We want to sell a frame kit for a guarded 3-inch FPV drone, 140 mm between diagonal motors. Buyers film indoors and close to people, so the blades mustn't reach a wall or a leg, and a bump at walking pace mustn't break the frame. They add their own motors, electronics and cameras. Plan on 2,000 kits a year. Parts should cost us under 25 euros a kit before tooling. I'd like 115 g for the complete frame, and it must go into a 230 x 230 x 60 mm case.

It has to take 1505 motors (four M2 holes on a 9 or 12 mm circle, with a shaft clip turning under the base) and 76.2 mm propellers, with at least 3 mm round the tips. Flight boards come on 16, 20 and 25.5 mm squares for M2 and 30.5 mm for M3, and need 20 mm of height. The video transmitter and receiver each use a 20 mm M2 square. The flight camera is 19 mm wide, weighs 10 g and has M2 side screws. The battery weighs up to 190 g and goes on a 20 mm strap. People also carry a 150 g action camera with two 3 mm fingers at 6.2 mm pitch and an M5 cross screw. There's a video aerial with a 3.5 mm stem and a receiver T aerial to hold. A motor pulls 4 N. Ready to fly it's about 0.5 kg, and an 11 g landing on one corner mustn't bend it for good. A bump can throw the action camera forward with 20 N. Full-thrust climbs reach 4 g on the battery and 3 g on the action camera.

We're a general hobby-hardware maker: moulding, machining, sheet metal, turning, cutting of soft sheet, rigid-plastic printing, plus casting and rubber suppliers and catalogue hardware. We have no composites supply and our printers don't run soft filament. Buyers should be able to change a broken part with one hex key.

The designer's answer:

## What the frame must survive

- **Thrust:** 4 N up at each motor.
- **Landing on one corner:** 0.5 kg x 9.81 x 11 = 54 N, taken as 55 N.
- **Battery in a climb:** 0.19 kg x 9.81 x 4 = 7.5 N on the roof.
- **Action camera:** 0.15 kg x 9.81 x 3 = 4.4 N in a climb, taken as 4.5 N, and 20 N forward in a bump.

The kit has no driven axis. Both cameras are tilted by hand and held by friction.

## Fitting four ducts into 140 mm

Motors at x = ±53 and y = ±45.8 mm give a 140.1 mm diagonal. A square layout would put them 99 mm apart. With the spine's edges 44.1 mm from the motor axes, its waist would be 99 - 88.2 = 10.8 mm wide. The wider stance leaves 17.8 mm. Front to rear, the 1.6 mm ring walls still clear each other by 91.6 - 87.6 = 4 mm.

The ducts have a 42.2 mm radius, and flat outer rails stand 42.1 mm from the axis. A 38.1 mm blade therefore has 4 mm of room at its closest.

| Choice | Options | Decision |
|---|---|---|
| Structure | One moulded frame; plates with separate guards | Plates. Polycarbonate arms of the same section would see about 150 MPa on landing, against a yield near 60 MPa |
| Plate material | Carbon laminate; 7075-T6 sheet | 7075-T6. Carbon would save about 26 g, but we have no supply |
| Bottom plate | 2 mm; 3 mm | 3 mm, from the landing case below |
| Guards | Four single rings; one piece for all; one piece a side | One piece a side. One mould serves both sides, and a break costs half the guard |
| Outer edge | Full circles; straight rails | Rails. Flat foam sticks to them and bends only at the corners |

## Arms that take a one-corner landing

Each motor pad stands on two struts. They widen from about 4.5 mm at the pad to 6.0 and 5.5 mm at the spine, and land near an end post and a middle post.

If they share the load evenly, the narrower root sees 27.5 N x 44.1 mm / (5.5 x 3²/6 mm³) = 147 MPa. Twist in the spine can upset that share, so I also check one strut taking everything: 294 MPa, against about 500 MPa yield. At 2 mm thickness that case rises by (3/2)² to 660 MPa and the arm bends for good. Full thrust gives about 11 MPa when shared.

## A roof for the battery and the action camera

Six posts hold the plates 25 mm apart, which covers the 20 mm board height. The top plate is 1.5 mm. With the battery load at its centre, the middle posts give 7.5 x 51.2 / 4 = 96 N mm. About 20 mm of web remains across that section, so the stress is 96 / (20 x 1.5²/6) = 13 MPa.

The action camera's axle is 11.6 mm above the roof. A 20 N bump, taken at the axle, makes 232 N mm and tries to lift the mount's tail. Two hooks about 22 mm behind the front screws take 232 / 22 = 11 N together. That bends the top plate's waist, where the windows leave about 8 mm of metal, to about 50 MPa.

One outer lug has a trap 2.6 mm deep for the M5 nut. Against a flat lug the nut would need a spanner; in the trap, a hand-turned M5 x 25 screw will do.

## Guards that need no screws of their own

Each guard has three sleeves that slide over three posts and are trapped between the plates. Their bores narrow to 4.5 mm on 4.2 mm posts. Tapered tongues on the guards wedge the camera cheeks and the antenna holder, which are also squeezed 0.3 mm between the plates.

## Making 2,000 kits

| Piece | Material | Process |
|---|---|---|
| Bottom plate, top plate | 7075-T6, anodised | Drilled and routed; inside corners rounded for the cutter |
| Guard, 2 | PC | Injection moulded, 0.65° draft, walls thinning downward |
| Cheek 2, antenna holder 1, mount 1, foot 4 | TPU | Injection moulded; the holder's slanted hole is drilled afterwards |
| Foam, 8 strips | Self-adhesive EVA, 2 mm | Die-cut flat, bent on the guard |
| Post, 6 | Aluminium | Bought, knurled, M2.5 x 25 |
| Motor bush, 16 | 7075-T6, anodised | Routed from the top plate's 1.5 mm sheet |
| Mount bush, 2 | 7075-T6, anodised | Turned |
| Screws, 12 | Steel | Bought, ISO 7380 M2.5: eight of 8 mm, four of 6 mm |

The cost aim settles the guard: one tool makes 4,000 a year for both sides. It also favours stock sheet and catalogue posts over turned specials; only the mount's two bushes are turned, to a length that suits the soft mount. Our printers can't run soft filament, so the soft pieces are moulded. Five moulds, counting the guard's, are a real outlay at this volume, and the antenna holder's, with its slides, is the hardest to justify.

The screws carry a dry nylon patch, because liquid threadlocker can crack polycarbonate.

Clamped through soft material alone, the motors' and the mount's screws would settle and need retightening, and a motor or camera could come off above people. Metal bushes take the clamping force instead: 1.5 mm long in the feet's 1.7 mm, and 2.7 mm long in the mount's 3 mm. The screw heads reach 0.4 mm past the bushes in the feet and 0.6 mm past those in the mount, and hold down the soft rim there. Each motor bush is slotted to suit either motor circle, and fills its slot in the foot; a round one would be loose along the slot and could fall out before the motor is fitted.

## Room for the buyer's wiring

The flight board sits at the centre, with a 20 mm square before and behind it. Motor wires are taped along the struts. The battery lead comes up through a roof window. The antenna holder grips the video aerial's stem in a 3.2 mm bore and carries the T aerial in two eyes.

## Building it and opening it again

1. Press the feet into the bottom plate, push four bushes into each and screw on the posts from below.
2. Stick the foam on the guards and push a cheek up each guard's front tongues.
3. Stand the antenna holder on the plate, then lower the guards over the posts and into its grooves.
4. Fit the top plate with four short screws.
5. Drop the mount's hooks through the nose windows, slide it 3 mm aft, push in its two bushes and drive two long screws.

The buyer's motors and boards go in before the guards. For service, six top screws free the mount and roof, and the guards then lift off. All twelve frame screws take the same 1.5 mm key.

## Check against the brief

| Target | Verdict |
|---|---|
| 140 mm diagonal | Met, 140.1 mm |
| 230 x 230 x 60 mm case | Met: 208 x 203 x 52.3 mm, over foam, aerial arms and mount |
| 115 g | **Missed**: about 130 g estimated, to be weighed. The plates account for about 60 g. Thinner guard rails alone can't save 15 g: would you source carbon plates, for about 130 - 26 = 104 g before grilles, or accept the excess? Eight grilles would have to share the 11 g left, 1.4 g each, so even carbon may miss |
| 3 mm round the tips, blades kept from walls and legs | Met in plan, 4 mm inside the guard. Blade height in the duct is to be tested with the motor chosen; the ducts are open above and below, so there it's **missed**: a leg or finger can reach the blades. Each duct needs two clip-on grilles, one above the blades and one below them round the motor, their clearance to the blades, bar spacing and lost thrust to be worked out |
| Motor, board and camera patterns | Met: M2 holes on 9 and 12 mm circles; 16, 20 and 25.5 mm squares for M2 and 30.5 mm for M3; two more 20 mm M2 squares; 19 mm between the cheeks; 3.3 mm slots at 6.2 mm pitch for the action camera. The motor's shaft clip has a 4.7 mm hole, 1.5 mm deep above the foot's plug, to be checked with the motor chosen |
| 20 mm board height | Met, 25 mm |
| 190 g battery, 20 mm strap | Met on strength; slots are 22.6 mm long overall |
| 4 N thrust, 11 g corner landing | The struts hold by calculation, 294 MPa at worst; the spine's webs beside the windows, about 3 mm wide at the waist, are to be tested in landing |
| Action camera, 20 N bump | Plate holds by calculation with the force at the axle; the extra moment from the camera's height above it, tilt grip and sway are to be tested. The 3 g climb is met: 4.5 N at 15 mm behind the front screws bends the plate less than the bump's 11 N at 22 mm |
| Bump at walking pace | To be tested |
| Both aerials held | Places for both are there, but the hold isn't shown: the bore squeezes the stem by 0.3 mm, and grip on the stem and in the T aerial's 3.5 mm eyes is to be tested |
| One hex key | Met for the frame's screws, and M2 socket caps at the motors take the same 1.5 mm key; a broken action camera mount needs no other tool if the buyer's M5 screw is a hand-turned one; the cameras' screws may otherwise need other tools. Still open for a cheek or the bottom plate, where the flight camera's or the boards' screws must come out too: M2 socket caps suit the key, M3 ones don't, so M3 boards need a hand-turned fixing |
| 25 euros | Not costed; every part must be priced before the moulds are ordered. The aim is served by the shared guard, stock sheet and bought posts, but the 18 bushes add to it, and grilles and any carbon plates will too |

Trade-off I accept:

- The aerial arms stand about 11 mm behind the rear bumper. They are soft, to fold in a strike.

Open points, not yet in the model below:

- Grilles: no release without them.
- Weight: no release before the grilles are weighed and you choose between carbon plates and the excess.
- Feet: a foot's plug holds it only on the bare frame; in flight the motor screws must hold it, by the 0.4 mm of soft rim under their heads. Whether that keeps a foot on in a crash is to be tested; if it doesn't, the heads need washers in wider pockets.

design.py (build123d, millimetres) builds the pieces and their assembly, and ends with product, the parts list, where each made piece names the folder of its shop programs. Its other words: bodies: what moves as one, the first standing still; joins: how the copies of a body hold; order: each copy with the way it comes from, and how far; carries: the load of its use; yearly: how many are made in a year; spec: the ratings, loads, sizes and flows of such a product; tools: tool points with their payload.

FILE: design.py
"""Frame kit of a guarded 3-inch quadcopter, 140 mm between diagonal motors. Nose toward -y."""
from functools import cache
from math import acos, atan2, cos, degrees, hypot, radians, sin, tan

from build123d import *


# Layout
MOTOR_X, MOTOR_Y = 53, 45.8
MOTOR = Vector(MOTOR_X, MOTOR_Y)
END_POST_X, END_POST_Y, MID_POST_X = 14.6, 81.4, 25.6
POSTS = [(-END_POST_X, -END_POST_Y), (END_POST_X, -END_POST_Y), (-MID_POST_X, 0), (MID_POST_X, 0), (-END_POST_X, END_POST_Y), (END_POST_X, END_POST_Y)]
GUARD_POSTS = [(x, y) for x, y in POSTS if x > 0]
QUADRANTS = [(1, 1), (-1, 1), (-1, -1), (1, -1)]
FOOT_H, BOTTOM_T, POST_L, TOP_T = 4, 3, 25, 1.5
DECK_Z = FOOT_H + BOTTOM_T
TOP_Z = DECK_Z + POST_L
ROOF_Z = TOP_Z + TOP_T
LEAD_IN = 0.3  # on plugs, hooks, sleeves and grooves

# Screws: ISO 7380 M2.5
SCREW_D, SCREW_PITCH, SCREW_HOLE = 2.5, 0.45, 2.7
HEAD_D, HEAD_H, HEAD_RIM, HEAD_FLAT, KEY_AF, KEY_DEPTH = 4.7, 1.4, 0.25, 2.2, 1.5, 1
SHORT_SCREW, LONG_SCREW = 6, 8

# Post: a knurled round standoff, M2.5 female at both ends
POST_D, POST_EDGE = 4.2, 0.3
BAND_D, BAND_W, BAND_AT = 3.8, 1.5, 4.5  # plain bands between three knurled lands
FLUTES, FLUTE_R, FLUTE_DEPTH = 16, 0.5, 0.17  # straight knurl
TAP_DEPTH, DRILL_DEPTH, DRILL_POINT = 6, 7.5, 118

# Both plates: outlines and windows of the quadrant x > 0, y > 0
SPINE_R, SIDE_X, EAR_R = 44.1, 26.8, 3.1  # the spine's edge is an arc about the motor, 0.3 clear of the guard's ring
TIP_X, TIP_Y, VEE_Y = 17.6, 85.6, 82.5
CORNER_R, END_WINDOW_R = 1, 1.3
WINDOW_EDGE_R = SPINE_R + 3.1
END_WINDOW = [(1.5, 62.6), (7.6, 58.8), (9.8, 66), (9.8, 80.3), (1.5, 76.2)]
WAIST_WINDOW = [(1, 43.6), (8, 39.2), (8, 55.2), (1, 59.6)]
LONG_WINDOW = [(1, 24.2), (20, 12.6), (20, 27.5), (1, 39.8)]

# Bottom plate
PAD_D, PAD_HOLE, PAD_BLEND = 17.4, 4.7, 3
MOTOR_CIRCLES, MOTOR_HOLE, MOTOR_TURN = (9, 12), 2.1, 4  # motor faces: 4 x M2 on 9 or 12 mm
STRUTS = [(142.3, 49, 6.2), (228.6, 48, 5.6)]  # direction from the motor, length, width at the root
STRUT_TIP_W, CROTCH_R, EDGE_BREAK = 4.2, 2.5, 0.3
M2_HOLE, M3_HOLE = 2.1, 3.1
WHOOP_PITCH = 25.5  # this square is drilled twice, the second time turned by 45 degrees
STACKS = [(16, M2_HOLE), (20, M2_HOLE), (WHOOP_PITCH, M2_HOLE), (30.5, M3_HOLE)]  # flight controller squares
BAY_PITCH, BAY_Y, BAY_BOSS_R = 20, 43.7, 2.4  # 20 mm squares for transmitter and receiver
LONG_WINDOW_CUT = [(10.8, 17.8), (16, 27), (21, 27), (21, 10)]  # keeps the window off the 30.5 mm hole

# Top plate
NECK_X, NECK_Y, SHOULDER_Y, SHOULDER_R = 14.8, 77.5, 79.5, 2.5
NOTCH_R, NOTCH_Y = 9.6, 83.5
HEX_AF, HEX_CORNER = 15.4, 1.5
WEB_SLOT, WEB_SLOT_R = [(1, 14.3), (10.5, 8.3), (13, 12.4), (1, 20)], 2
STRAP_X, STRAP_W, STRAP_L = 16.4, 2.9, 22.6  # for a battery strap up to 20 mm
BUCKLE_X, BUCKLE_L = 22.4, 13.6
TOP_EDGE_BREAK = 0.2  # spares the strap and the battery lead
NOSE_WINDOW_Y = 70.5  # the nose windows end behind the notch

# Guard: z = 0 on the bottom plate; widths hold at the crown, and the walls thin downward
DRAFT = 0.65
CROWN_Z, RIM_Z, RIM_LOW_Z, RING_LOW_Z = 26.3, 21.7, 15, 19.3
CROWN_X, RIM_X = 29.5, 66  # the top falls from the crown to the rim between these
RING_R, RING_T = 42.2, 1.6  # round a 76.2 mm propeller
INLET_R = 0.8  # the lip at the mouth of each duct
RAIL_R, RAIL_T, RAIL_BEVEL, RAIL_CORNER = 42.1, 3.4, 1.5, 4
SIDE_RAIL, SLANT_RAIL, END_RAIL = -11.4, 45, 99.4  # where each straight length faces, seen from the motor
RAIL_END_X, TOE_H = 18, 1  # each end of the rail hangs down beside the bottom plate's tip
RAIL_SWEEP = ((20, -TOE_H), (37, 10), 62)  # underside: x and z at its foot and halfway, x where it is level
WEB_X, WEB_SWEEP = 27.6, ((30.5, 0), (42, 9.3), 62)
GUSSET, GUSSET_Z, EDGE_LEAN = 5, 13.8, 0.3  # where the ring's wall drops to a leg or a web
LEG_Y = (58.7, 64)
LEG = [(10.9, 60.6), (12.6, 60.6), (14, 63.8), (14, 65.1), (13.2, 66.4), (10.9, 66.4)]
RIB, RIB_T = [(68.5, 0), (70.5, 10)], 1.4  # one leg of the chevron
CUSP_R = 0.4
SLEEVE_D, SLEEVE_BORE = 7.5, POST_D + 0.3  # slides over the post's knurl
MID_WALL_T, MID_WALL = 2, [(26, 0), (28.9, 10)]
END_WEB_T, END_WEB_END = 2.2, (20.2, 85)
TONGUE_X, TONGUE_T, TONGUE_L = 12.1, 2, 1  # guides for the cheeks and the antenna holder

# Bumper foam
FOAM_T, FOAM_DROP, FOAM_START_X, FOAM_SEAM, FOAM_GAP, FOAM_FOOT_Z = 2, 2.2, 19.7, 10.5, 0.3, 0.6

# What the soft parts give
GRIP = 0.1  # a side: grooves on the guard's tongues, plugs in the motor pads, hooks on the top plate, soft holes on the bushes
SQUEEZE = 0.3  # cheeks and antenna holder between the plates, the mount's ears under their screws

# Camera cheek
CAMERA_BAY = 19  # micro camera of 19 mm with M2 side screws; a 14 mm camera needs its own adapter
CHEEK_OUT_X, CHEEK_Y, CHEEK_R = 14.5, (66.7, 77.4), 0.8
CHEEK_L, CHEEK_MID_Y = CHEEK_Y[1] - CHEEK_Y[0], sum(CHEEK_Y) / 2
CHEEK_H = POST_L + SQUEEZE
CHEEK_HOLE, CHEEK_HOLE_PITCH = 1.9, 2.7  # tight on the camera's M2 screws

# Action camera mount: y = 0 on the front posts
MOUNT_T, MOUNT_BLEND, MOUNT_EDGE, LUG_EDGE = 3, 2.5, 0.7, 0.5
MOUNT_OUTLINE = [(0, 29.6), (9.8, 29.6), (14.2, 13.4), (14.4, 4.2), (17.9, 1.6), (17.4, -4.2), (0, -1.4)]
LUG_Y, LUG_Z, LUG_R, LUG_FOOT = 15, 11.6, 7.2, ((1.4, 2.5), (29.3, 2))
LUGS_W, MID_LUG_T, LUG_GAP = 18.8, 2.9, 3.3  # GoPro fingers of 3 mm at a pitch of 6.2
LUG_HOLE = 5.1
NUT_AF, NUT_DEPTH = 8, 2.6  # one outer lug traps the nut of the buyer's hand-turned M5 x 25 screw
HOOK_X, HOOK_L, HOOK_PLAY = (2.2, 6.2), 4.5, 0.2  # two hooks hold the tail down through the top plate's nose windows
HOOK_REACH, HOOK_T = 2.8, 2.5  # their toes, under the rib behind those windows

# Antenna holder: y = 0 on the rear posts; like the cheeks, it is soft enough to leave its mould without draft
HOLDER_W, HOLDER_IN_W, HOLDER_FRONT, HOLDER_BACK = 21, 16.6, -20.8, 3.5
WALL_FRONT = CHEEK_Y[0] - END_POST_Y
BAR_L, BAR_T, BAR_Z, SHELF_Z = 6.5, 1.5, 22.75, 16.8
SHELF_BACK = WALL_FRONT - 0.3  # ends short of the bar, so that the mould's halves shut on a slope between them
SILL_H, SILL_FRONT = 8, -3.8
POCKET_W, POCKET_Z, POCKET_DEPTH = 10, (1.25, 5.25), 5
TIE_X, TIE_W, TIE_H = 7.3, 2, 3.5
JAMB_SLOT, JAMB_SLOT_AT = (2, 2.5), (0, 10)  # for a cable tie
RECESS_L, RECESS_DEPTH, RECESS_Z = 5.6, 2, 16
CORING_X, CORING_W, CORING_H = 11.4, 2.6, 14  # hollows each side wall from below
ARM_X, ARM_Y, ARM_SPLAY, ARM_Z = 9.7, 5.3, 16.5, 16.5
ARM_T, ARM_EDGE, ARM_ROOT_H, ARM_NECK_H = 3, 0.6, 6.2, 4.4
EYE_AT, EYE_Z, EYE_R, EYE_HOLE = 17, 3.9, 3.7, 3.5  # both eyes in one line, for the receiver's T aerial
EYE = Vector(ARM_X + EYE_AT * sin(radians(ARM_SPLAY)), ARM_Y + EYE_AT * cos(radians(ARM_SPLAY)), ARM_Z + EYE_Z)
VISOR = [(HOLDER_BACK, 27.25), (4.9, 27.25), (7.6, 17.5), (7.6, ARM_Z), (HOLDER_BACK, ARM_Z)]  # y, z of the slanted plate
VISOR_EDGE = 0.6
AERIAL_MOUTH, AERIAL_AT, AERIAL_TILT = 4.4, (0, 5.9, 23.6), 15.5  # square to the slanted plate
AERIAL_HOLE, AERIAL_DEPTH, COLLAR_W, COLLAR_L = 3.2, 8, 6.4, 2.5  # a collar behind the plate grips the video aerial's 3.5 mm stem

# Bushes: metal sleeves that take the clamping force where screws pass through soft parts
BUSH_T = 0.4  # leaves a soft rim under the screw's head
MOTOR_BUSH_BORE, MOTOR_BUSH_L = 2.2, 1.5
MOUNT_BUSH_L = MOUNT_T - SQUEEZE

# Foot
FOOT_D, FOOT_SOLE_D, FOOT_RIM_H, FOOT_BLEND = 17.4, 15.8, 2.5, 2
PLUG_D, PLUG_H = PAD_HOLE + 2 * GRIP, 1.5  # presses into the pad, and leaves 1.5 mm for the clip on the motor's shaft
FOOT_HOLE, FOOT_POCKET, FOOT_POCKET_H = MOTOR_BUSH_BORE + 2 * (BUSH_T - GRIP), 4, 2.3  # sinks the motor's ISO 4762 M2 heads 0.5 into the sole
FOOT_NOTCH_H = 1.2  # where each pocket runs out through the rim

ON_FLOOR = (Align.CENTER, Align.CENTER, Align.MIN)


def polar(length, angle):
    return Vector(length * cos(radians(angle)), length * sin(radians(angle)))


def outline(points):
    """A face on XY that looks up, whichever way round its corners are listed."""
    face = Face(Wire.make_polygon([Vector(p) for p in points]))
    return face if face.normal_at().Z > 0 else -face


def nearest(shape, *points):
    return [shape.vertices().sort_by_distance(Vector(p))[0] for p in points]


def corners(shape):
    """The vertices at which the outline turns, but for those on the two centre lines."""
    found = []
    for vertex in shape.vertices():
        at = Vector(vertex)
        ways = [e.tangent_at(0 if (e @ 0 - at).length < 1e-4 else 1) for e in shape.edges() if min((e @ 0 - at).length, (e @ 1 - at).length) < 1e-4]
        if len(ways) == 2 and abs(ways[0].dot(ways[1])) < 0.999 and min(abs(at.X), abs(at.Y)) > 1e-4:
            found.append(vertex)
    return found


def bar(start, end, width, end_width=None):
    """A straight strip from one point to another."""
    start, end = Vector(start), Vector(end)
    side = (end - start).normalized().rotate(Axis.Z, 90) / 2
    end_width = end_width or width
    return outline([start + side * width, start - side * width, end - side * end_width, end + side * end_width])


# ---------------------------------------------------------------- plates


def window(points, *keep_off):
    """A window of the spine; its outer side follows the spine's edge."""
    with BuildSketch() as sketch:
        add(outline(points))
        with Locations(MOTOR):
            Circle(WINDOW_EDGE_R, mode=Mode.SUBTRACT)
        for face in keep_off:
            add(face, mode=Mode.SUBTRACT)
        fillet(corners(sketch), CORNER_R)
    return sketch.sketch


def end_window(reach=TIP_Y):
    with BuildSketch() as sketch:
        add(outline(END_WINDOW))
        Rectangle(2 * TIP_X, 2 * reach, mode=Mode.INTERSECT)
        fillet(sketch.vertices(), END_WINDOW_R)
    return sketch.sketch


def bottom_holes():
    """(x, y, diameter) of every drilled hole."""
    quadrant = [(side / 2, side / 2, d) for side, d in STACKS]
    quadrant += [(BAY_PITCH / 2, BAY_Y + way * BAY_PITCH / 2, M2_HOLE) for way in (-1, 1)]
    quadrant += [(MOTOR_X, MOTOR_Y, PAD_HOLE)]
    for circle in MOTOR_CIRCLES:
        spots = [MOTOR + polar(circle / 2, MOTOR_TURN + 90 * k) for k in range(4)]
        quadrant += [(p.X, p.Y, MOTOR_HOLE) for p in spots]
    diamond = [polar(hypot(WHOOP_PITCH, WHOOP_PITCH) / 2, 90 * k) for k in range(4)]
    return [(sx * x, sy * y, d) for sx, sy in QUADRANTS for x, y, d in quadrant] + [(p.X, p.Y, M2_HOLE) for p in diamond] + [(x, y, SCREW_HOLE) for x, y in POSTS]


@cache
def bottom_profile():
    with BuildSketch() as bosses:
        with Locations((BAY_PITCH / 2, BAY_Y)), GridLocations(0, BAY_PITCH, 1, 2):
            Circle(BAY_BOSS_R)
    with BuildSketch() as sketch:  # one quadrant, mirrored twice
        add(outline([(0, 0), (MID_POST_X, 0), (MID_POST_X, MOTOR_Y), (TIP_X, MOTOR_Y), (TIP_X, TIP_Y), (0, VEE_Y)]))
        with Locations(MOTOR):
            Circle(SPINE_R, mode=Mode.SUBTRACT)
            Circle(PAD_D / 2)
        for angle, length, root in STRUTS:
            add(bar(MOTOR, MOTOR + polar(length, angle), STRUT_TIP_W, root))
        add(bosses.sketch)
        with Locations((MID_POST_X, 0)):
            Circle(SLEEVE_D / 2)
        split(bisect_by=Plane.XZ, keep=Keep.BOTTOM)
        turns = corners(sketch)
        fillet([v for v in turns if (Vector(v) - MOTOR).length < PAD_D and v.X > MOTOR_X - PAD_D / 2 + 2], PAD_BLEND)
        crotches = [MOTOR + polar(SPINE_R, angle + way * 4) for (angle, _, _), way in zip(STRUTS, (1, -1))]
        fillet(nearest(sketch, *crotches), CROTCH_R)
        fillet(corners(sketch), CORNER_R)
        add(window(LONG_WINDOW, bosses.sketch, outline(LONG_WINDOW_CUT)), mode=Mode.SUBTRACT)
        add(window(WAIST_WINDOW), mode=Mode.SUBTRACT)
        add(end_window(), mode=Mode.SUBTRACT)
        mirror(about=Plane.YZ)
        mirror(about=Plane.XZ)
        fillet(nearest(sketch, (0, VEE_Y), (0, -VEE_Y)), 3 * CORNER_R)
    return sketch.sketch


def make_bottom_plate():
    with BuildPart() as plate:
        extrude(bottom_profile(), BOTTOM_T, dir=(0, 0, 1))
        chamfer(plate.faces().sort_by(Axis.Z)[-1].outer_wire().edges(), EDGE_BREAK)
        with BuildSketch():
            for x, y, d in bottom_holes():
                with Locations((x, y)):
                    Circle(d / 2)
        extrude(amount=BOTTOM_T, mode=Mode.SUBTRACT)
    return plate.part


@cache
def top_profile():
    with BuildSketch() as web_slot:
        add(outline(WEB_SLOT))
        fillet(nearest(web_slot, *WEB_SLOT[1:3]), WEB_SLOT_R)
        fillet(corners(web_slot), CORNER_R)
    with BuildSketch() as strap_slot:
        with Locations((STRAP_X, 0)):
            SlotOverall(STRAP_L, STRAP_W, rotation=90)
            Rectangle(BUCKLE_X - STRAP_X, BUCKLE_L, align=(Align.MIN, Align.CENTER))
        fillet(corners(strap_slot), CORNER_R)
    with BuildSketch() as hexagon:
        RegularPolygon(HEX_AF / 2, 6, major_radius=False, rotation=30)
        fillet(hexagon.vertices(), HEX_CORNER)
    with BuildSketch() as sketch:
        add(outline([(0, 0), (SIDE_X, 0), (SIDE_X, MOTOR_Y), (NECK_X, MOTOR_Y), (NECK_X, NECK_Y), (TIP_X, SHOULDER_Y), (TIP_X, TIP_Y), (0, VEE_Y)]))
        with Locations(MOTOR):
            Circle(SPINE_R, mode=Mode.SUBTRACT)
        with Locations((MID_POST_X, 0)):
            Circle(EAR_R)
        split(bisect_by=Plane.XZ, keep=Keep.BOTTOM)
        fillet(nearest(sketch, (TIP_X, SHOULDER_Y)), SHOULDER_R)
        fillet(corners(sketch), CORNER_R)
        add([window(LONG_WINDOW), window(WAIST_WINDOW), web_slot.sketch], mode=Mode.SUBTRACT)
        mirror(about=Plane.XZ)
        add([strap_slot.sketch, end_window(), end_window(NOSE_WINDOW_Y).mirror(Plane.XZ)], mode=Mode.SUBTRACT)
        mirror(about=Plane.YZ)
        add(hexagon.sketch, mode=Mode.SUBTRACT)
        with Locations((0, -NOTCH_Y)):
            Circle(NOTCH_R, mode=Mode.SUBTRACT)
        fillet([*corners(sketch), *nearest(sketch, (0, VEE_Y))], 2 * CORNER_R)
    return sketch.sketch


def make_top_plate():
    with BuildPart() as plate:
        extrude(top_profile(), TOP_T, dir=(0, 0, 1))
        chamfer(plate.faces().sort_by(Axis.Z)[-1].edges(), TOP_EDGE_BREAK)
        with Locations(*POSTS):
            Hole(SCREW_HOLE / 2)
    return plate.part


# ---------------------------------------------------------------- guard


def rail_point(facing, out, x=None, y=None):
    """The point at x or y on a length of the rail, "out" from the motor's axis."""
    n = polar(1, facing)
    if y is None:
        return Vector(x, MOTOR_Y + (out - n.X * (x - MOTOR_X)) / n.Y)
    return Vector(MOTOR_X + (out - n.Y * (y - MOTOR_Y)) / n.X, y)


def rail_line(out, end_x=RAIL_END_X):
    """Waist, side corner, end corner and end of the rail's half, "out" from the motor's axis."""
    bends = [MOTOR + polar(out / cos(radians((b - a) / 2)), (a + b) / 2) for a, b in ((SIDE_RAIL, SLANT_RAIL), (SLANT_RAIL, END_RAIL))]
    return [rail_point(SIDE_RAIL, out, y=0), *bends, rail_point(END_RAIL, out, x=end_x)]


@cache
def guard_plan():
    """Two rings, the rail and the rib between the rings, seen from above at the crown."""
    inner, outer = rail_line(RAIL_R), rail_line(RAIL_R + RAIL_T, RAIL_END_X + RAIL_BEVEL)
    nib = rail_point(END_RAIL, RAIL_R + RAIL_T - RAIL_BEVEL, x=RAIL_END_X)
    with BuildSketch() as rail:
        add(outline([*inner, nib, *outer[::-1]]))
        fillet(nearest(rail, *outer[1:3]), RAIL_CORNER)
        fillet(nearest(rail, *inner[1:3]), CUSP_R)
    with BuildSketch() as sketch:
        with Locations(MOTOR):
            Circle(RING_R + RING_T)
        add(outline([MOTOR, *[MOTOR + polar(2 * RING_R, a) for a in (SIDE_RAIL, SLANT_RAIL, END_RAIL)]]), mode=Mode.SUBTRACT)
        add(outline([(x - RIB_T / 2, y) for x, y in RIB] + [(x + RIB_T / 2, y) for x, y in RIB[::-1]]))
        with Locations(MOTOR):
            Circle(RING_R, mode=Mode.SUBTRACT)
        add(rail.sketch)
        fillet([v for v in corners(sketch) if abs((Vector(v) - MOTOR).length - RING_R - RING_T) < 0.01], CUSP_R)
        mirror(about=Plane.XZ)
    return sketch.sketch


def drafted(face, top, low=0):
    """Walls from z = top down to low that have the face as their top and thin by DRAFT on all sides."""
    with BuildPart() as walls:
        extrude(face.moved(Pos(Z=low)), top - low, dir=(0, 0, 1))
        draft(walls.faces().filter_by(lambda f: abs(f.normal_at().Z) < 0.5), Plane.XY.offset(top), -DRAFT)
    return walls.part


def above_guard(drop=0):
    """Side view of the room over the guard's top."""
    far, high = 3 * MOTOR_X, 2 * CROWN_Z
    with BuildSketch(Plane.XZ) as sketch:
        with BuildLine():
            Polyline((CROWN_X, CROWN_Z - drop), (-MOTOR_X, CROWN_Z - drop), (-MOTOR_X, high), (far, high), (far, RIM_Z - drop), (RIM_X, RIM_Z - drop))
            TangentArc((RIM_X, RIM_Z - drop), (CROWN_X, CROWN_Z - drop), tangent=(-1, 0))
        make_face()
    return sketch.sketch


def under_sweep(sweep, *inboard):
    """Side view of the room under a wall that rises from the bottom plate to the rim."""
    foot, halfway, level = sweep
    far, floor = 2 * MOTOR_X, foot[1] - 1
    with BuildSketch(Plane.XZ) as sketch:
        with BuildLine():
            ThreePointArc(foot, halfway, (level, RIM_LOW_Z))
            Polyline((level, RIM_LOW_Z), (far, RIM_LOW_Z), (far, floor), *(inboard or [(foot[0], floor)]), foot)
        make_face()
    return sketch.sketch


@cache
def sleeve_plans():
    """The middle sleeve with its wall, an end sleeve with its web and tongue, and a leg with its tongue."""
    post = (END_POST_X, END_POST_Y)
    with BuildSketch() as middle:
        add(bar(*MID_WALL, MID_WALL_T))
        mirror(about=Plane.XZ)
        with Locations((MID_POST_X, 0)):
            Circle(SLEEVE_D / 2)
        with Locations(MOTOR, (MOTOR_X, -MOTOR_Y)):
            Circle(RING_R + RING_T / 2, mode=Mode.SUBTRACT)
    with BuildSketch() as end:
        with Locations(post):
            Circle(SLEEVE_D / 2)
        add(bar(post, END_WEB_END, END_WEB_T))
        add(bar((TONGUE_X, CHEEK_Y[1] - TONGUE_L), (TONGUE_X, END_POST_Y - 1), TONGUE_T))
        fillet([v for v in corners(end) if abs((Vector(v) - Vector(post)).length - SLEEVE_D / 2) < 0.01], CUSP_R)
    with BuildSketch() as leg:
        add(outline(LEG))
        add(bar((TONGUE_X, LEG_Y[1]), (TONGUE_X, CHEEK_Y[0] + TONGUE_L), TONGUE_T))
    return [middle.face(), end.face(), leg.face(), end.face().mirror(Plane.XZ), leg.face().mirror(Plane.XZ)]


@cache
def make_guard():
    """The guard at +x; turned end for end it is the one at -x."""
    lean = tan(radians(DRAFT))
    span = 2 * MOTOR_Y + 2 * RAIL_T + 10
    rail_side = Plane(MOTOR + polar(RAIL_R + CROWN_Z * lean, END_RAIL), z_dir=polar(1, END_RAIL) + Vector(0, 0, lean))
    with BuildPart() as under:  # the room under one half
        extrude(under_sweep(RAIL_SWEEP).moved(Pos(Y=MOTOR_Y)), -span)
        with BuildPart(mode=Mode.PRIVATE) as ring_room:
            with BuildSketch(Plane.YZ):
                add(outline([(MOTOR_Y, -1), (MOTOR_Y, RING_LOW_Z), (LEG_Y[0] - GUSSET, RING_LOW_Z), (LEG_Y[0], GUSSET_Z), (LEG_Y[0] + EDGE_LEAN, -1)]))
                add(outline([(LEG_Y[1] - EDGE_LEAN, -1), (LEG_Y[1], RING_LOW_Z), (span, RING_LOW_Z), (span, -1)]))
            extrude(amount=MOTOR_X - 5)
            split(bisect_by=rail_side, keep=Keep.BOTTOM)
        inboard = [(0, -1), (0, RING_LOW_Z), (WEB_X - GUSSET, RING_LOW_Z), (WEB_X, GUSSET_Z), (WEB_X + EDGE_LEAN, 0)]
        extrude(under_sweep(WEB_SWEEP, *inboard), -MOTOR_Y)
        add(ring_room.part)
        Box(4 * MOTOR_X, END_POST_Y, 2 * TOE_H, align=(Align.CENTER, Align.MIN, Align.MAX))
        mirror(about=Plane.XZ)
    with BuildPart() as guard:
        add(drafted(guard_plan().face(), CROWN_Z, -TOE_H))
        extrude(above_guard(), span, both=True, mode=Mode.SUBTRACT)
        add(under.part, mode=Mode.SUBTRACT)
        chamfer([e for e in guard.edges() if on_rail_brow(e)], RAIL_BEVEL)
        fillet([e for e in guard.edges() if on_inlet(e)], INLET_R)
        for plan in sleeve_plans():
            add(drafted(plan, POST_L))
        with Locations(*GUARD_POSTS):
            add(sleeve_bore(), mode=Mode.SUBTRACT)
    return guard.part


def sleeve_bore():
    """The room in a sleeve, cored from both ends and narrowest at the waist."""
    taper = tan(radians(DRAFT)) * POST_L / 2
    mouth = SLEEVE_BORE / 2 + taper
    with BuildPart(mode=Mode.PRIVATE) as bore:
        Cone(mouth, SLEEVE_BORE / 2, POST_L / 2, align=ON_FLOOR)
        Cone(mouth + LEAD_IN, mouth - 2 * LEAD_IN, 3 * LEAD_IN, align=ON_FLOOR)
        mirror(about=Plane.XY.offset(POST_L / 2))
    return bore.part


def on_inlet(edge):
    """Is this a piece of the top edge round a duct?"""
    for p in (edge @ 0, edge @ 0.5, edge @ 1):
        way = Vector(p.X, abs(p.Y)) - MOTOR
        on_rail = SIDE_RAIL < degrees(atan2(way.Y, way.X)) < END_RAIL
        out = max(way.dot(polar(1, a)) for a in (SIDE_RAIL, SLANT_RAIL, END_RAIL)) if on_rail else way.length
        if p.Z < RIM_Z - 0.01 or out > RING_R + RING_T / 4:
            return False
    return True


def on_rail_brow(edge):
    """Is this a piece of the rail's outer top edge?"""
    for p in (edge @ 0, edge @ 0.5, edge @ 1):
        out = max((Vector(p.X, abs(p.Y)) - MOTOR).dot(polar(1, a)) for a in (SIDE_RAIL, SLANT_RAIL, END_RAIL))
        if p.Z < RIM_Z - 0.01 or out < RAIL_R + RAIL_T - 0.5:
            return False
    return True


# ---------------------------------------------------------------- foam

FOAM_OUT = RAIL_R + RAIL_T - 0.05  # the drafted face that the foam is stuck to
FOAM_H = RIM_Z - FOAM_DROP - RIM_LOW_Z
WAIST, SIDE_CORNER, END_CORNER, FOAM_START = rail_line(FOAM_OUT, FOAM_START_X)
END_BEND, SIDE_BEND = END_RAIL - SLANT_RAIL, SLANT_RAIL - SIDE_RAIL
END_SETBACK, SIDE_SETBACK = (RAIL_CORNER * tan(radians(a / 2)) for a in (END_BEND, SIDE_BEND))
END_FOAM_LEGS = ((END_CORNER - FOAM_START).length - END_SETBACK, (END_CORNER - SIDE_CORNER).length - END_SETBACK - SIDE_SETBACK - FOAM_SEAM - FOAM_GAP)
SIDE_FOAM_LEG = (SIDE_CORNER - WAIST).length - SIDE_SETBACK - 2 * FOAM_GAP


def end_foam_flare():
    """The wide leg of an end pad, flat: x = 0 where its bend begins, y = 0 on the rim's underside."""
    start = -END_FOAM_LEGS[0]
    along = lambda x: start + (x - FOAM_START_X) / sin(radians(END_RAIL))
    _, (half_x, half_z), level = RAIL_SWEEP
    low, high = FOAM_FOOT_Z - RIM_LOW_Z, CROWN_Z - FOAM_DROP - RIM_LOW_Z
    with BuildSketch() as sketch:
        with BuildLine():
            Polyline((along(CROWN_X), high), (start, high), (start, low))
            ThreePointArc((start, low), (along(half_x), half_z - RIM_LOW_Z), (along(level), 0))
            Polyline((along(level), 0), (0, 0), (0, FOAM_H))
            TangentArc((0, FOAM_H), (along(CROWN_X), high), tangent=(-1, 0))
        make_face()
    return sketch.face()


def foam(first_leg, angle, second_leg, hand=1):
    """A strip stuck round a corner: the first leg lies along -x with its glued face on y = 0, and the second turns toward -y."""
    with BuildPart() as pad:
        extrude(Plane.XZ * first_leg, FOAM_T, dir=(0, 1, 0))
        with BuildSketch(Plane.YZ):
            Rectangle(FOAM_T, FOAM_H, align=Align.MIN)
        corner = Axis((0, -RAIL_CORNER, 0), (0, 0, -1))
        revolve(axis=corner, revolution_arc=angle)
        with BuildSketch(Plane(Location((0, -RAIL_CORNER, 0), (0, 0, -angle)) * Pos(Y=RAIL_CORNER) * Plane.YZ.location)):
            Rectangle(FOAM_T, FOAM_H, align=Align.MIN)
        extrude(amount=second_leg)
        if hand < 0:
            mirror(about=Plane.XZ, mode=Mode.REPLACE)
    return pad.part


def make_end_foam_right():
    return foam(end_foam_flare(), END_BEND, END_FOAM_LEGS[1])


def make_end_foam_left():
    return foam(end_foam_flare(), END_BEND, END_FOAM_LEGS[1], hand=-1)


def side_foam_stub():
    return outline([(-FOAM_SEAM, 0), (0, 0), (0, FOAM_H), (-FOAM_SEAM, FOAM_H)])


def make_side_foam():
    return foam(side_foam_stub(), SIDE_BEND, SIDE_FOAM_LEG)


def foam_place(corner, setback, facing, hand=1):
    """Where a strip lies on the guard at +x: on its rear half (hand 1) or its front half."""
    at = corner + polar(setback, facing + 90)
    return Location((at.X, hand * at.Y, DECK_Z + RIM_LOW_Z), (0, 0, hand * (facing - 90)))


# ---------------------------------------------------------------- soft parts


def cheek_wall(inside_x):
    """A wall between two of the guard's tongues, about its own middle; its grooves taper with them and wedge tight."""
    with BuildPart(mode=Mode.PRIVATE) as groove:
        for z, flare in ((0, 0), (CHEEK_H - 2 * LEAD_IN, 0), (CHEEK_H, LEAD_IN)):
            wider = flare - (POST_L - z) * tan(radians(DRAFT))
            with BuildSketch(Plane.XY.offset(z)):
                Rectangle(TONGUE_T + 2 * (wider - GRIP), 2 * (TONGUE_L + wider))
        loft(ruled=True)
    with BuildPart(mode=Mode.PRIVATE) as wall:
        with BuildSketch(), Locations((inside_x, 0)):
            RectangleRounded(CHEEK_OUT_X - inside_x, CHEEK_L, CHEEK_R, align=(Align.MIN, Align.CENTER))
        extrude(amount=CHEEK_H)
        with Locations((TONGUE_X, 0)), GridLocations(0, CHEEK_L, 1, 2):
            add(groove.part, mode=Mode.SUBTRACT)
    return wall.part


def make_cheek():
    with BuildPart() as cheek:
        add(cheek_wall(CAMERA_BAY / 2))
        with BuildSketch(Plane.YZ):
            with Locations((0, POST_L / 2)), GridLocations(CHEEK_HOLE_PITCH, 0, 3, 1):
                Circle(CHEEK_HOLE / 2)
        extrude(amount=CHEEK_OUT_X, mode=Mode.SUBTRACT)
    return cheek.part


def hook():
    """One hook under the mount; its throat follows the slanted end of the nose window."""
    (x0, y0), (x1, y1) = END_WINDOW[:2]
    slant = (y0 - y1) / (x1 - x0)
    throat = END_POST_Y - y0 + (HOOK_X[0] - x0) * slant - HOOK_PLAY
    heel, tip, upper, lower = throat - HOOK_L, throat + HOOK_REACH, GRIP - TOP_T, -TOP_T - HOOK_T
    width = HOOK_X[1] - HOOK_X[0]
    with BuildPart(mode=Mode.PRIVATE) as part:
        with BuildSketch(Plane.YZ.offset(HOOK_X[0])) as side:
            add(outline([(heel, 0), (heel, lower), (tip, lower), (tip, upper), (throat, upper), (throat, 0)]))
            chamfer(nearest(side.sketch_local, (heel, lower), (tip, lower), (tip, upper)), 2 * LEAD_IN)
        extrude(amount=hypot(width, width * slant), dir=Vector(1, slant, 0).normalized())
    return part.part


def make_mount():
    axle = Vector(LUG_Y, LUG_Z)
    notch = (0, END_POST_Y - NOTCH_Y)  # the flight camera looks up through it
    feet = [Vector(f) for f in LUG_FOOT]
    touches = [axle + polar(LUG_R, degrees(atan2((f - axle).Y, (f - axle).X)) + way * degrees(acos(LUG_R / (f - axle).length))) for f, way in zip(feet, (-1, 1))]
    with BuildPart() as mount:
        with BuildSketch() as base:
            add(outline(MOUNT_OUTLINE))
            fillet(nearest(base, *MOUNT_OUTLINE[2:5]), MOUNT_BLEND)
            with Locations(notch):
                Circle(NOTCH_R, mode=Mode.SUBTRACT)
            fillet(nearest(base, (NOTCH_R, notch[1])), MOUNT_BLEND)
            fillet(corners(base), CORNER_R)
            mirror(about=Plane.YZ)
        extrude(amount=MOUNT_T)
        fillet(mount.faces().sort_by(Axis.Z)[-1].edges(), MOUNT_EDGE)
        with BuildPart() as lugs:
            with BuildSketch(Plane.YZ):
                with BuildLine():
                    Polyline(touches[0], feet[0], (feet[0].X, feet[1].Y), feet[1], touches[1])
                    ThreePointArc(touches[1], axle + Vector(0, LUG_R), touches[0])
                make_face()
            extrude(amount=LUGS_W / 2, both=True)
            fillet(lugs.edges().filter_by(Plane.YZ).filter_by(lambda e: e.center().Z > MOUNT_T), LUG_EDGE)
            with BuildSketch(Plane.XZ):  # the two slots open upward by their draft
                with Locations((0, LUG_Z)), GridLocations(MID_LUG_T + LUG_GAP, 0, 2, 1):
                    add(outline([(way * (LUG_GAP / 2 + z * tan(radians(DRAFT))), z) for way, z in ((-1, -LUG_Z), (1, -LUG_Z), (1, LUG_Z), (-1, LUG_Z))]))
            extrude(amount=-2 * LUG_Y, mode=Mode.SUBTRACT)
            with Locations(notch):
                Cylinder(NOTCH_R + MOUNT_EDGE / 2, 2 * LUG_Z, align=ON_FLOOR, mode=Mode.SUBTRACT)
            with Locations((0, LUG_Y, LUG_Z)):
                Cylinder(LUG_HOLE / 2, 2 * LUGS_W, rotation=(0, 90, 0), mode=Mode.SUBTRACT)
            with BuildSketch(Plane.YZ.offset(LUGS_W / 2)):
                with Locations(axle):
                    RegularPolygon(NUT_AF / 2, 6, major_radius=False)
            extrude(amount=-NUT_DEPTH, mode=Mode.SUBTRACT)
        with GridLocations(2 * END_POST_X, 0, 2, 1):
            Hole(SCREW_HOLE / 2 + BUSH_T - GRIP)
        add([hook(), hook().mirror(Plane.YZ)])
    return mount.part


def antenna_arm():
    """One arm, splayed outward; it folds away in a tail strike."""
    with BuildPart(mode=Mode.PRIVATE) as arm:
        with BuildSketch(Plane((ARM_X, ARM_Y, ARM_Z), x_dir=polar(1, 90 - ARM_SPLAY), z_dir=polar(1, -ARM_SPLAY))) as side:
            add(outline([(-1, 0), (EYE_AT + EYE_R, 0), (EYE_AT + EYE_R, EYE_Z), (EYE_AT, ARM_NECK_H), (EYE_AT / 2, ARM_NECK_H), (-1, ARM_ROOT_H)]))
            with Locations((EYE_AT, EYE_Z)):
                Circle(EYE_R)
            fillet(nearest(side.sketch_local, (EYE_AT - EYE_R, ARM_NECK_H), (EYE_AT / 2, ARM_NECK_H)), EYE_R)
        extrude(amount=ARM_T / 2, both=True)
        flanks = arm.faces().filter_by(lambda f: abs(f.normal_at().dot(polar(1, -ARM_SPLAY))) > 0.99)
        fillet(flanks.edges().filter_by(lambda e: e.center().Z > ARM_Z + ARM_EDGE), ARM_EDGE)
    return arm.part


def moulded_holder():
    """The antenna holder as it leaves the mould, before the aerial's hole is drilled."""
    wall_y = CHEEK_MID_Y - END_POST_Y
    with BuildPart() as holder:
        # one side wall, with its grooves and its arm
        add(cheek_wall(HOLDER_IN_W / 2).moved(Pos(Y=wall_y)))
        with Locations((CHEEK_OUT_X, wall_y, RECESS_Z)):
            Box(2 * RECESS_DEPTH, RECESS_L, POST_L, align=ON_FLOOR, mode=Mode.SUBTRACT)
        with BuildSketch(Plane.YZ.offset(HOLDER_IN_W / 2)):
            add(outline([(WALL_FRONT, 0), (HOLDER_BACK, 0), (HOLDER_BACK, ARM_Z - 2), (HOLDER_BACK + 2, ARM_Z), (HOLDER_BACK, CHEEK_H),
                         (WALL_FRONT, CHEEK_H), (HOLDER_FRONT, BAR_Z), (HOLDER_FRONT, SHELF_Z), (WALL_FRONT, SHELF_Z)]))
            with Locations(JAMB_SLOT_AT):
                Rectangle(*JAMB_SLOT, mode=Mode.SUBTRACT)
        extrude(amount=(HOLDER_W - HOLDER_IN_W) / 2)
        with Locations((CORING_X, wall_y)):
            Box(CORING_W, RECESS_L, CORING_H, align=ON_FLOOR, mode=Mode.SUBTRACT)
        add(antenna_arm())
        mirror(about=Plane.YZ)
        with Locations((0, EYE.Y, EYE.Z)):
            Cylinder(EYE_HOLE / 2, 4 * EYE.X, rotation=(0, 90, 0), mode=Mode.SUBTRACT)
        # shelf, bar, sill and slanted plate between the walls
        for front, back, z, high in ((HOLDER_FRONT, SHELF_BACK, SHELF_Z, BAR_T), (WALL_FRONT, WALL_FRONT + BAR_L, BAR_Z, BAR_T), (SILL_FRONT, HOLDER_BACK, 0, SILL_H)):
            with Locations((0, (front + back) / 2, z)):
                Box(HOLDER_W, back - front, high, align=ON_FLOOR)
        with BuildPart() as visor:
            with BuildSketch(Plane.YZ):
                add(outline(VISOR))
            extrude(amount=HOLDER_W / 2, both=True)
            fillet(visor.faces().sort_by(Axis.Z)[-1].edges(), VISOR_EDGE)
        with Locations((0, HOLDER_BACK - COLLAR_L / 2, ARM_Z)):
            Box(COLLAR_W, COLLAR_L, POST_L - ARM_Z, align=ON_FLOOR)
        with Locations((0, HOLDER_BACK, POCKET_Z[0])):
            Box(POCKET_W, 2 * POCKET_DEPTH, POCKET_Z[1] - POCKET_Z[0], align=ON_FLOOR, mode=Mode.SUBTRACT)
        with Locations((0, HOLDER_BACK)), GridLocations(2 * TIE_X, 0, 2, 1):
            Box(TIE_W, 2 * POCKET_DEPTH, TIE_H, align=ON_FLOOR, mode=Mode.SUBTRACT)
    return holder.part


def make_antenna_holder():
    with BuildPart() as holder:
        add(moulded_holder())
        with Locations(Location(AERIAL_AT, (AERIAL_TILT - 90, 0, 0))):
            CounterSinkHole(AERIAL_HOLE / 2, AERIAL_MOUTH / 2, AERIAL_DEPTH, 90)
    return holder.part


def make_foot():
    mean, play = sum(MOTOR_CIRCLES) / 4, (MOTOR_CIRCLES[1] - MOTOR_CIRCLES[0]) / 2
    knee = (FOOT_D / 2, FOOT_H - FOOT_RIM_H)
    with BuildPart() as foot:
        with BuildSketch(Plane.XZ) as section:
            add(outline([(0, 0), (FOOT_SOLE_D / 2, 0), knee, (FOOT_D / 2, FOOT_H), (PLUG_D / 2, FOOT_H),
                         (PLUG_D / 2, FOOT_H + PLUG_H - LEAD_IN), (PLUG_D / 2 - LEAD_IN, FOOT_H + PLUG_H), (0, FOOT_H + PLUG_H)]))
            fillet(nearest(section.sketch_local, knee), FOOT_BLEND)
        revolve(axis=Axis.Z)
        for width, high in ((FOOT_HOLE, FOOT_H), (FOOT_POCKET, FOOT_POCKET_H)):
            with BuildSketch(), PolarLocations(mean, 4):
                SlotCenterToCenter(play, width)
            extrude(amount=high, mode=Mode.SUBTRACT)
        with BuildSketch(), PolarLocations(FOOT_D / 2, 4):
            Rectangle(FOOT_D - MOTOR_CIRCLES[1], FOOT_POCKET)
        extrude(amount=FOOT_NOTCH_H, mode=Mode.SUBTRACT)
    return foot.part


# ---------------------------------------------------------------- posts, screws and bushes


def make_post():
    r, tap, core = POST_D / 2, SCREW_D / 2, (SCREW_D - SCREW_PITCH) / 2
    point = core / tan(radians(DRILL_POINT / 2))
    half = [(0, POST_L / 2), (0, DRILL_DEPTH + point), (core, DRILL_DEPTH), (core, TAP_DEPTH), (tap, TAP_DEPTH), (tap, 0), (r - POST_EDGE, 0), (r, POST_EDGE),
            (r, BAND_AT), (BAND_D / 2, BAND_AT), (BAND_D / 2, BAND_AT + BAND_W), (r, BAND_AT + BAND_W), (r, POST_L / 2)]
    with BuildPart() as post:
        with BuildSketch(Plane.XZ):
            add(outline(half))
        revolve(axis=Axis.Z)
        mirror(about=Plane.XY.offset(POST_L / 2))
        with BuildSketch(), PolarLocations(r - FLUTE_DEPTH + FLUTE_R, FLUTES):
            Circle(FLUTE_R)
        extrude(amount=POST_L, mode=Mode.SUBTRACT)
    return post.part


def make_screw(length):
    r, tip = SCREW_D / 2, LEAD_IN
    with BuildPart() as screw:
        with BuildSketch(Plane.XZ):
            with BuildLine():
                Polyline((HEAD_FLAT / 2, HEAD_H), (0, HEAD_H), (0, -length), (r - tip, -length), (r, tip - length), (r, 0), (HEAD_D / 2, 0), (HEAD_D / 2, HEAD_RIM))
                RadiusArc((HEAD_D / 2, HEAD_RIM), (HEAD_FLAT / 2, HEAD_H), -HEAD_D / 2)
            make_face()
        revolve(axis=Axis.Z)
        with BuildSketch(Plane.XY.offset(HEAD_H)):
            RegularPolygon(KEY_AF / 2, 6, major_radius=False)
        extrude(amount=-KEY_DEPTH, mode=Mode.SUBTRACT)
    return screw.part


def make_motor_bush():
    """A slotted bush that fills its slot in the foot and takes a screw on either motor circle."""
    play = (MOTOR_CIRCLES[1] - MOTOR_CIRCLES[0]) / 2
    with BuildPart() as bush:
        with BuildSketch():
            SlotCenterToCenter(play, MOTOR_BUSH_BORE + 2 * BUSH_T)
            SlotCenterToCenter(play, MOTOR_BUSH_BORE, mode=Mode.SUBTRACT)
        extrude(amount=MOTOR_BUSH_L)
    return bush.part


def make_mount_bush():
    with BuildPart() as bush:
        Cylinder(SCREW_HOLE / 2 + BUSH_T, MOUNT_BUSH_L, align=ON_FLOOR)
        Hole(SCREW_HOLE / 2)
    return bush.part


if __name__ == "__main__":
    guard, post, foot, cheek, side_foam = make_guard(), make_post(), make_foot(), make_cheek(), make_side_foam()
    right_foam, left_foam = make_end_foam_right(), make_end_foam_left()
    short_screw, long_screw = make_screw(SHORT_SCREW), make_screw(LONG_SCREW)
    motor_bush, mount_bush = make_motor_bush(), make_mount_bush()
    sides = [Rot(Z=0), Rot(Z=180)]
    turned_over = Pos(Z=FOAM_H) * Rot(X=180)
    side_foams = [foam_place(SIDE_CORNER, SIDE_SETBACK, SLANT_RAIL), foam_place(SIDE_CORNER, SIDE_SETBACK, SLANT_RAIL, -1) * turned_over]
    assembly = Compound(children=[
        Location((0, 0, FOOT_H)) * make_bottom_plate(),  # Bottom plate-1
        Location((0, 0, TOP_Z)) * make_top_plate(),  # Top plate-1
        *[Location((x, y, DECK_Z)) * post for x, y in POSTS],  # Post
        *[side * Pos(Z=DECK_Z) * guard for side in sides],  # Guard
        *[side * foam_place(END_CORNER, END_SETBACK, END_RAIL) * right_foam for side in sides],  # End foam right
        *[side * foam_place(END_CORNER, END_SETBACK, END_RAIL, -1) * left_foam for side in sides],  # End foam left
        *[side * place * side_foam for side in sides for place in side_foams],  # Side foam
        *[Pos(0, -CHEEK_MID_Y, DECK_Z) * side * cheek for side in sides],  # Camera cheek
        Location((0, END_POST_Y, DECK_Z)) * make_antenna_holder(),  # Antenna holder-1
        Location((0, -END_POST_Y, ROOF_Z)) * make_mount(),  # Action camera mount-1
        *[Location((sx * MOTOR_X, sy * MOTOR_Y, 0), (0, 0, sx * sy * MOTOR_TURN)) * foot for sx, sy in QUADRANTS],  # Foot
        *[Location((sx * MOTOR_X, sy * MOTOR_Y, FOOT_H - MOTOR_BUSH_L), (0, 0, sx * sy * MOTOR_TURN + 90 * k)) * Pos(X=sum(MOTOR_CIRCLES) / 4) * motor_bush for sx, sy in QUADRANTS for k in range(4)],  # Motor bush
        *[Location((x, y, ROOF_Z)) * mount_bush for x, y in POSTS[:2]],  # Mount bush
        *[Location((x, y, FOOT_H), (180, 0, 0)) * long_screw for x, y in POSTS],  # Long screw
        *[Location((x, y, ROOF_Z + MOUNT_T - SQUEEZE)) * long_screw for x, y in POSTS[:2]],  # Long screw
        *[Location((x, y, ROOF_Z)) * short_screw for x, y in POSTS[2:]],  # Short screw
    ])


def copies(name, first, last):
    return [f"{name}-{k}" for k in range(first, last + 1)]


def foam_steps(n):
    """The four strips of guard n, each pressed on from outside."""
    s = 1 if n == 1 else -1
    ways = {f"End foam right-{n}": (0.3, 1), f"End foam left-{n}": (0.3, -1), f"Side foam-{2 * n - 1}": (1, 0.3), f"Side foam-{2 * n}": (1, -0.3)}
    return [{"put": [name], "from": [s * x, s * y, 0], "travel": 30} for name, (x, y) in ways.items()]


UP, DOWN = [0, 0, 1], [0, 0, -1]
AXLE = [0, LUG_Y - END_POST_Y, ROOF_Z + LUG_Z]
PLATE = {"material": "aluminium 7075-T6", "finish": "#3a3a3d anodised aluminium"}
SOFT = {"material": "TPU", "finish": "#6fdcf7 plastic"}
FOAM = {"material": "foam", "finish": "#242426 rubber"}  # flat self-adhesive EVA strips, which take their bend only on the guard

product = {
    "name": "3-inch ducted FPV drone frame, 140 mm",
    "yearly": 2000,
    "pieces": {
        "Bottom plate": {"folder": "bottom_plate", **PLATE},
        "Top plate": {"folder": "top_plate", **PLATE},
        "Post": {"bought": f"knurled round standoff M{SCREW_D} x {POST_L}, female-female, outside {POST_D}, gold anodised aluminium",
                 "material": "aluminium", "finish": "brass", "grams": 0.7,
                 "threads": [{"male": False, "d": SCREW_D, "pitch": SCREW_PITCH, "from": [0, 0, a], "to": [0, 0, b]} for a, b in ((0, TAP_DEPTH), (POST_L, POST_L - TAP_DEPTH))]},
        "Guard": {"folder": "guard", "material": "PC", "finish": "#46301c clear plastic"},
        "End foam right": {"folder": "end_foam_right", **FOAM},
        "End foam left": {"folder": "end_foam_left", **FOAM},
        "Side foam": {"folder": "side_foam", **FOAM},
        "Camera cheek": {"folder": "camera_cheek", **SOFT},
        "Antenna holder": {"folder": "antenna_holder", **SOFT},
        "Action camera mount": {"folder": "action_camera_mount", **SOFT},
        "Foot": {"folder": "foot", **SOFT},
        "Motor bush": {"folder": "motor_bush", **PLATE},
        "Mount bush": {"folder": "mount_bush", **PLATE},
        # The screws are bought with a dry nylon locking patch; liquid threadlocker would crack the polycarbonate sleeves
        "Long screw": {"bought": f"ISO7380 M{SCREW_D}x{LONG_SCREW}", "finish": "blackened steel"},
        "Short screw": {"bought": f"ISO7380 M{SCREW_D}x{SHORT_SCREW}", "finish": "blackened steel"},
    },
    "bodies": {"frame": ["Bottom plate-1"]},
    "joins": [*[[step["put"][0], f"Guard-{n}", "glue"] for n in (1, 2) for step in foam_steps(n)],  # the foam's own adhesive
              *[[name, f"Guard-{n}", "press"] for n in (1, 2) for name in (f"Camera cheek-{n}", "Antenna holder-1")],  # wedged on the tapered tongues
              *[[name, "Bottom plate-1", "press"] for name in copies("Foot", 1, 4)],  # by its plug; on a built craft the motor's four screws clamp it too
              *[[f"Motor bush-{k}", f"Foot-{(k + 3) // 4}", "press"] for k in range(1, 17)],  # four in each foot
              *[[name, "Action camera mount-1", "press"] for name in copies("Mount bush", 1, 2)]],
    "order": [
        {"put": ["Bottom plate-1"]},
        {"put": copies("Foot", 1, 4), "from": DOWN, "travel": 15},
        {"put": copies("Motor bush", 1, 16), "from": DOWN, "travel": 15},
        *[step for n in range(1, 7) for step in ({"put": [f"Post-{n}"], "from": UP, "travel": 30},  # held by its knurl while its screw is driven
                                                 {"put": [f"Long screw-{n}"], "from": DOWN, "travel": 20})],
        *[{"group": f"guard {n}", "steps": [{"put": [f"Guard-{n}"]}, *foam_steps(n), {"put": [f"Camera cheek-{n}"], "from": DOWN, "travel": 30}]} for n in (1, 2)],
        {"put": ["Antenna holder-1"], "from": UP, "travel": 20},
        *[{"put": [f"@guard {n}"], "from": UP, "travel": 40} for n in (1, 2)],
        {"put": ["Top plate-1"], "from": UP, "travel": 30},
        {"put": copies("Short screw", 1, 4), "from": UP, "travel": 20},
        {"put": ["Action camera mount-1"], "path": [[0, -HOOK_REACH - HOOK_PLAY, 0], [0, 0, 20]]},  # hooks down through the windows, then aft
        {"put": copies("Mount bush", 1, 2), "from": UP, "travel": 30},
        {"put": copies("Long screw", 7, 8), "from": UP, "travel": 30},
    ],
    "carries": [{"on": ["Top plate-1"], "newtons": 7.5}, {"on": ["Action camera mount-1"], "newtons": 4.5}],  # in a climb at full thrust: a 190 g battery at 4 g, a 150 g camera at 3 g
    "tools": [{"on": "Action camera mount-1", "at": AXLE, "payload_kg": 0.15}],
    # The kit is sold without motors, propellers, boards or cables, so it has no joints and no drives
    "spec": {
        "grams": 115,
        "mates": [["Bottom plate-1", f"holes {side}"] for side, _ in STACKS] + [["Bottom plate-1", f"PCD {d}"] for d in MOTOR_CIRCLES],
        "loads": [*[{"on": "Bottom plate-1", "newtons": 4, "way": UP, "at": [sx * MOTOR_X, sy * MOTOR_Y, DECK_Z]} for sx, sy in QUADRANTS],  # full thrust of a 1505 motor with a 3-inch propeller, estimated
                  {"on": "Bottom plate-1", "newtons": 55, "way": UP, "at": [MOTOR_X, -MOTOR_Y, FOOT_H]},  # a 0.5 kg craft lands on one foot at 11 g
                  {"on": "Action camera mount-1", "newtons": 20, "way": [0, -1, 0], "at": AXLE}],  # a bump throws the action camera forward
    },
}
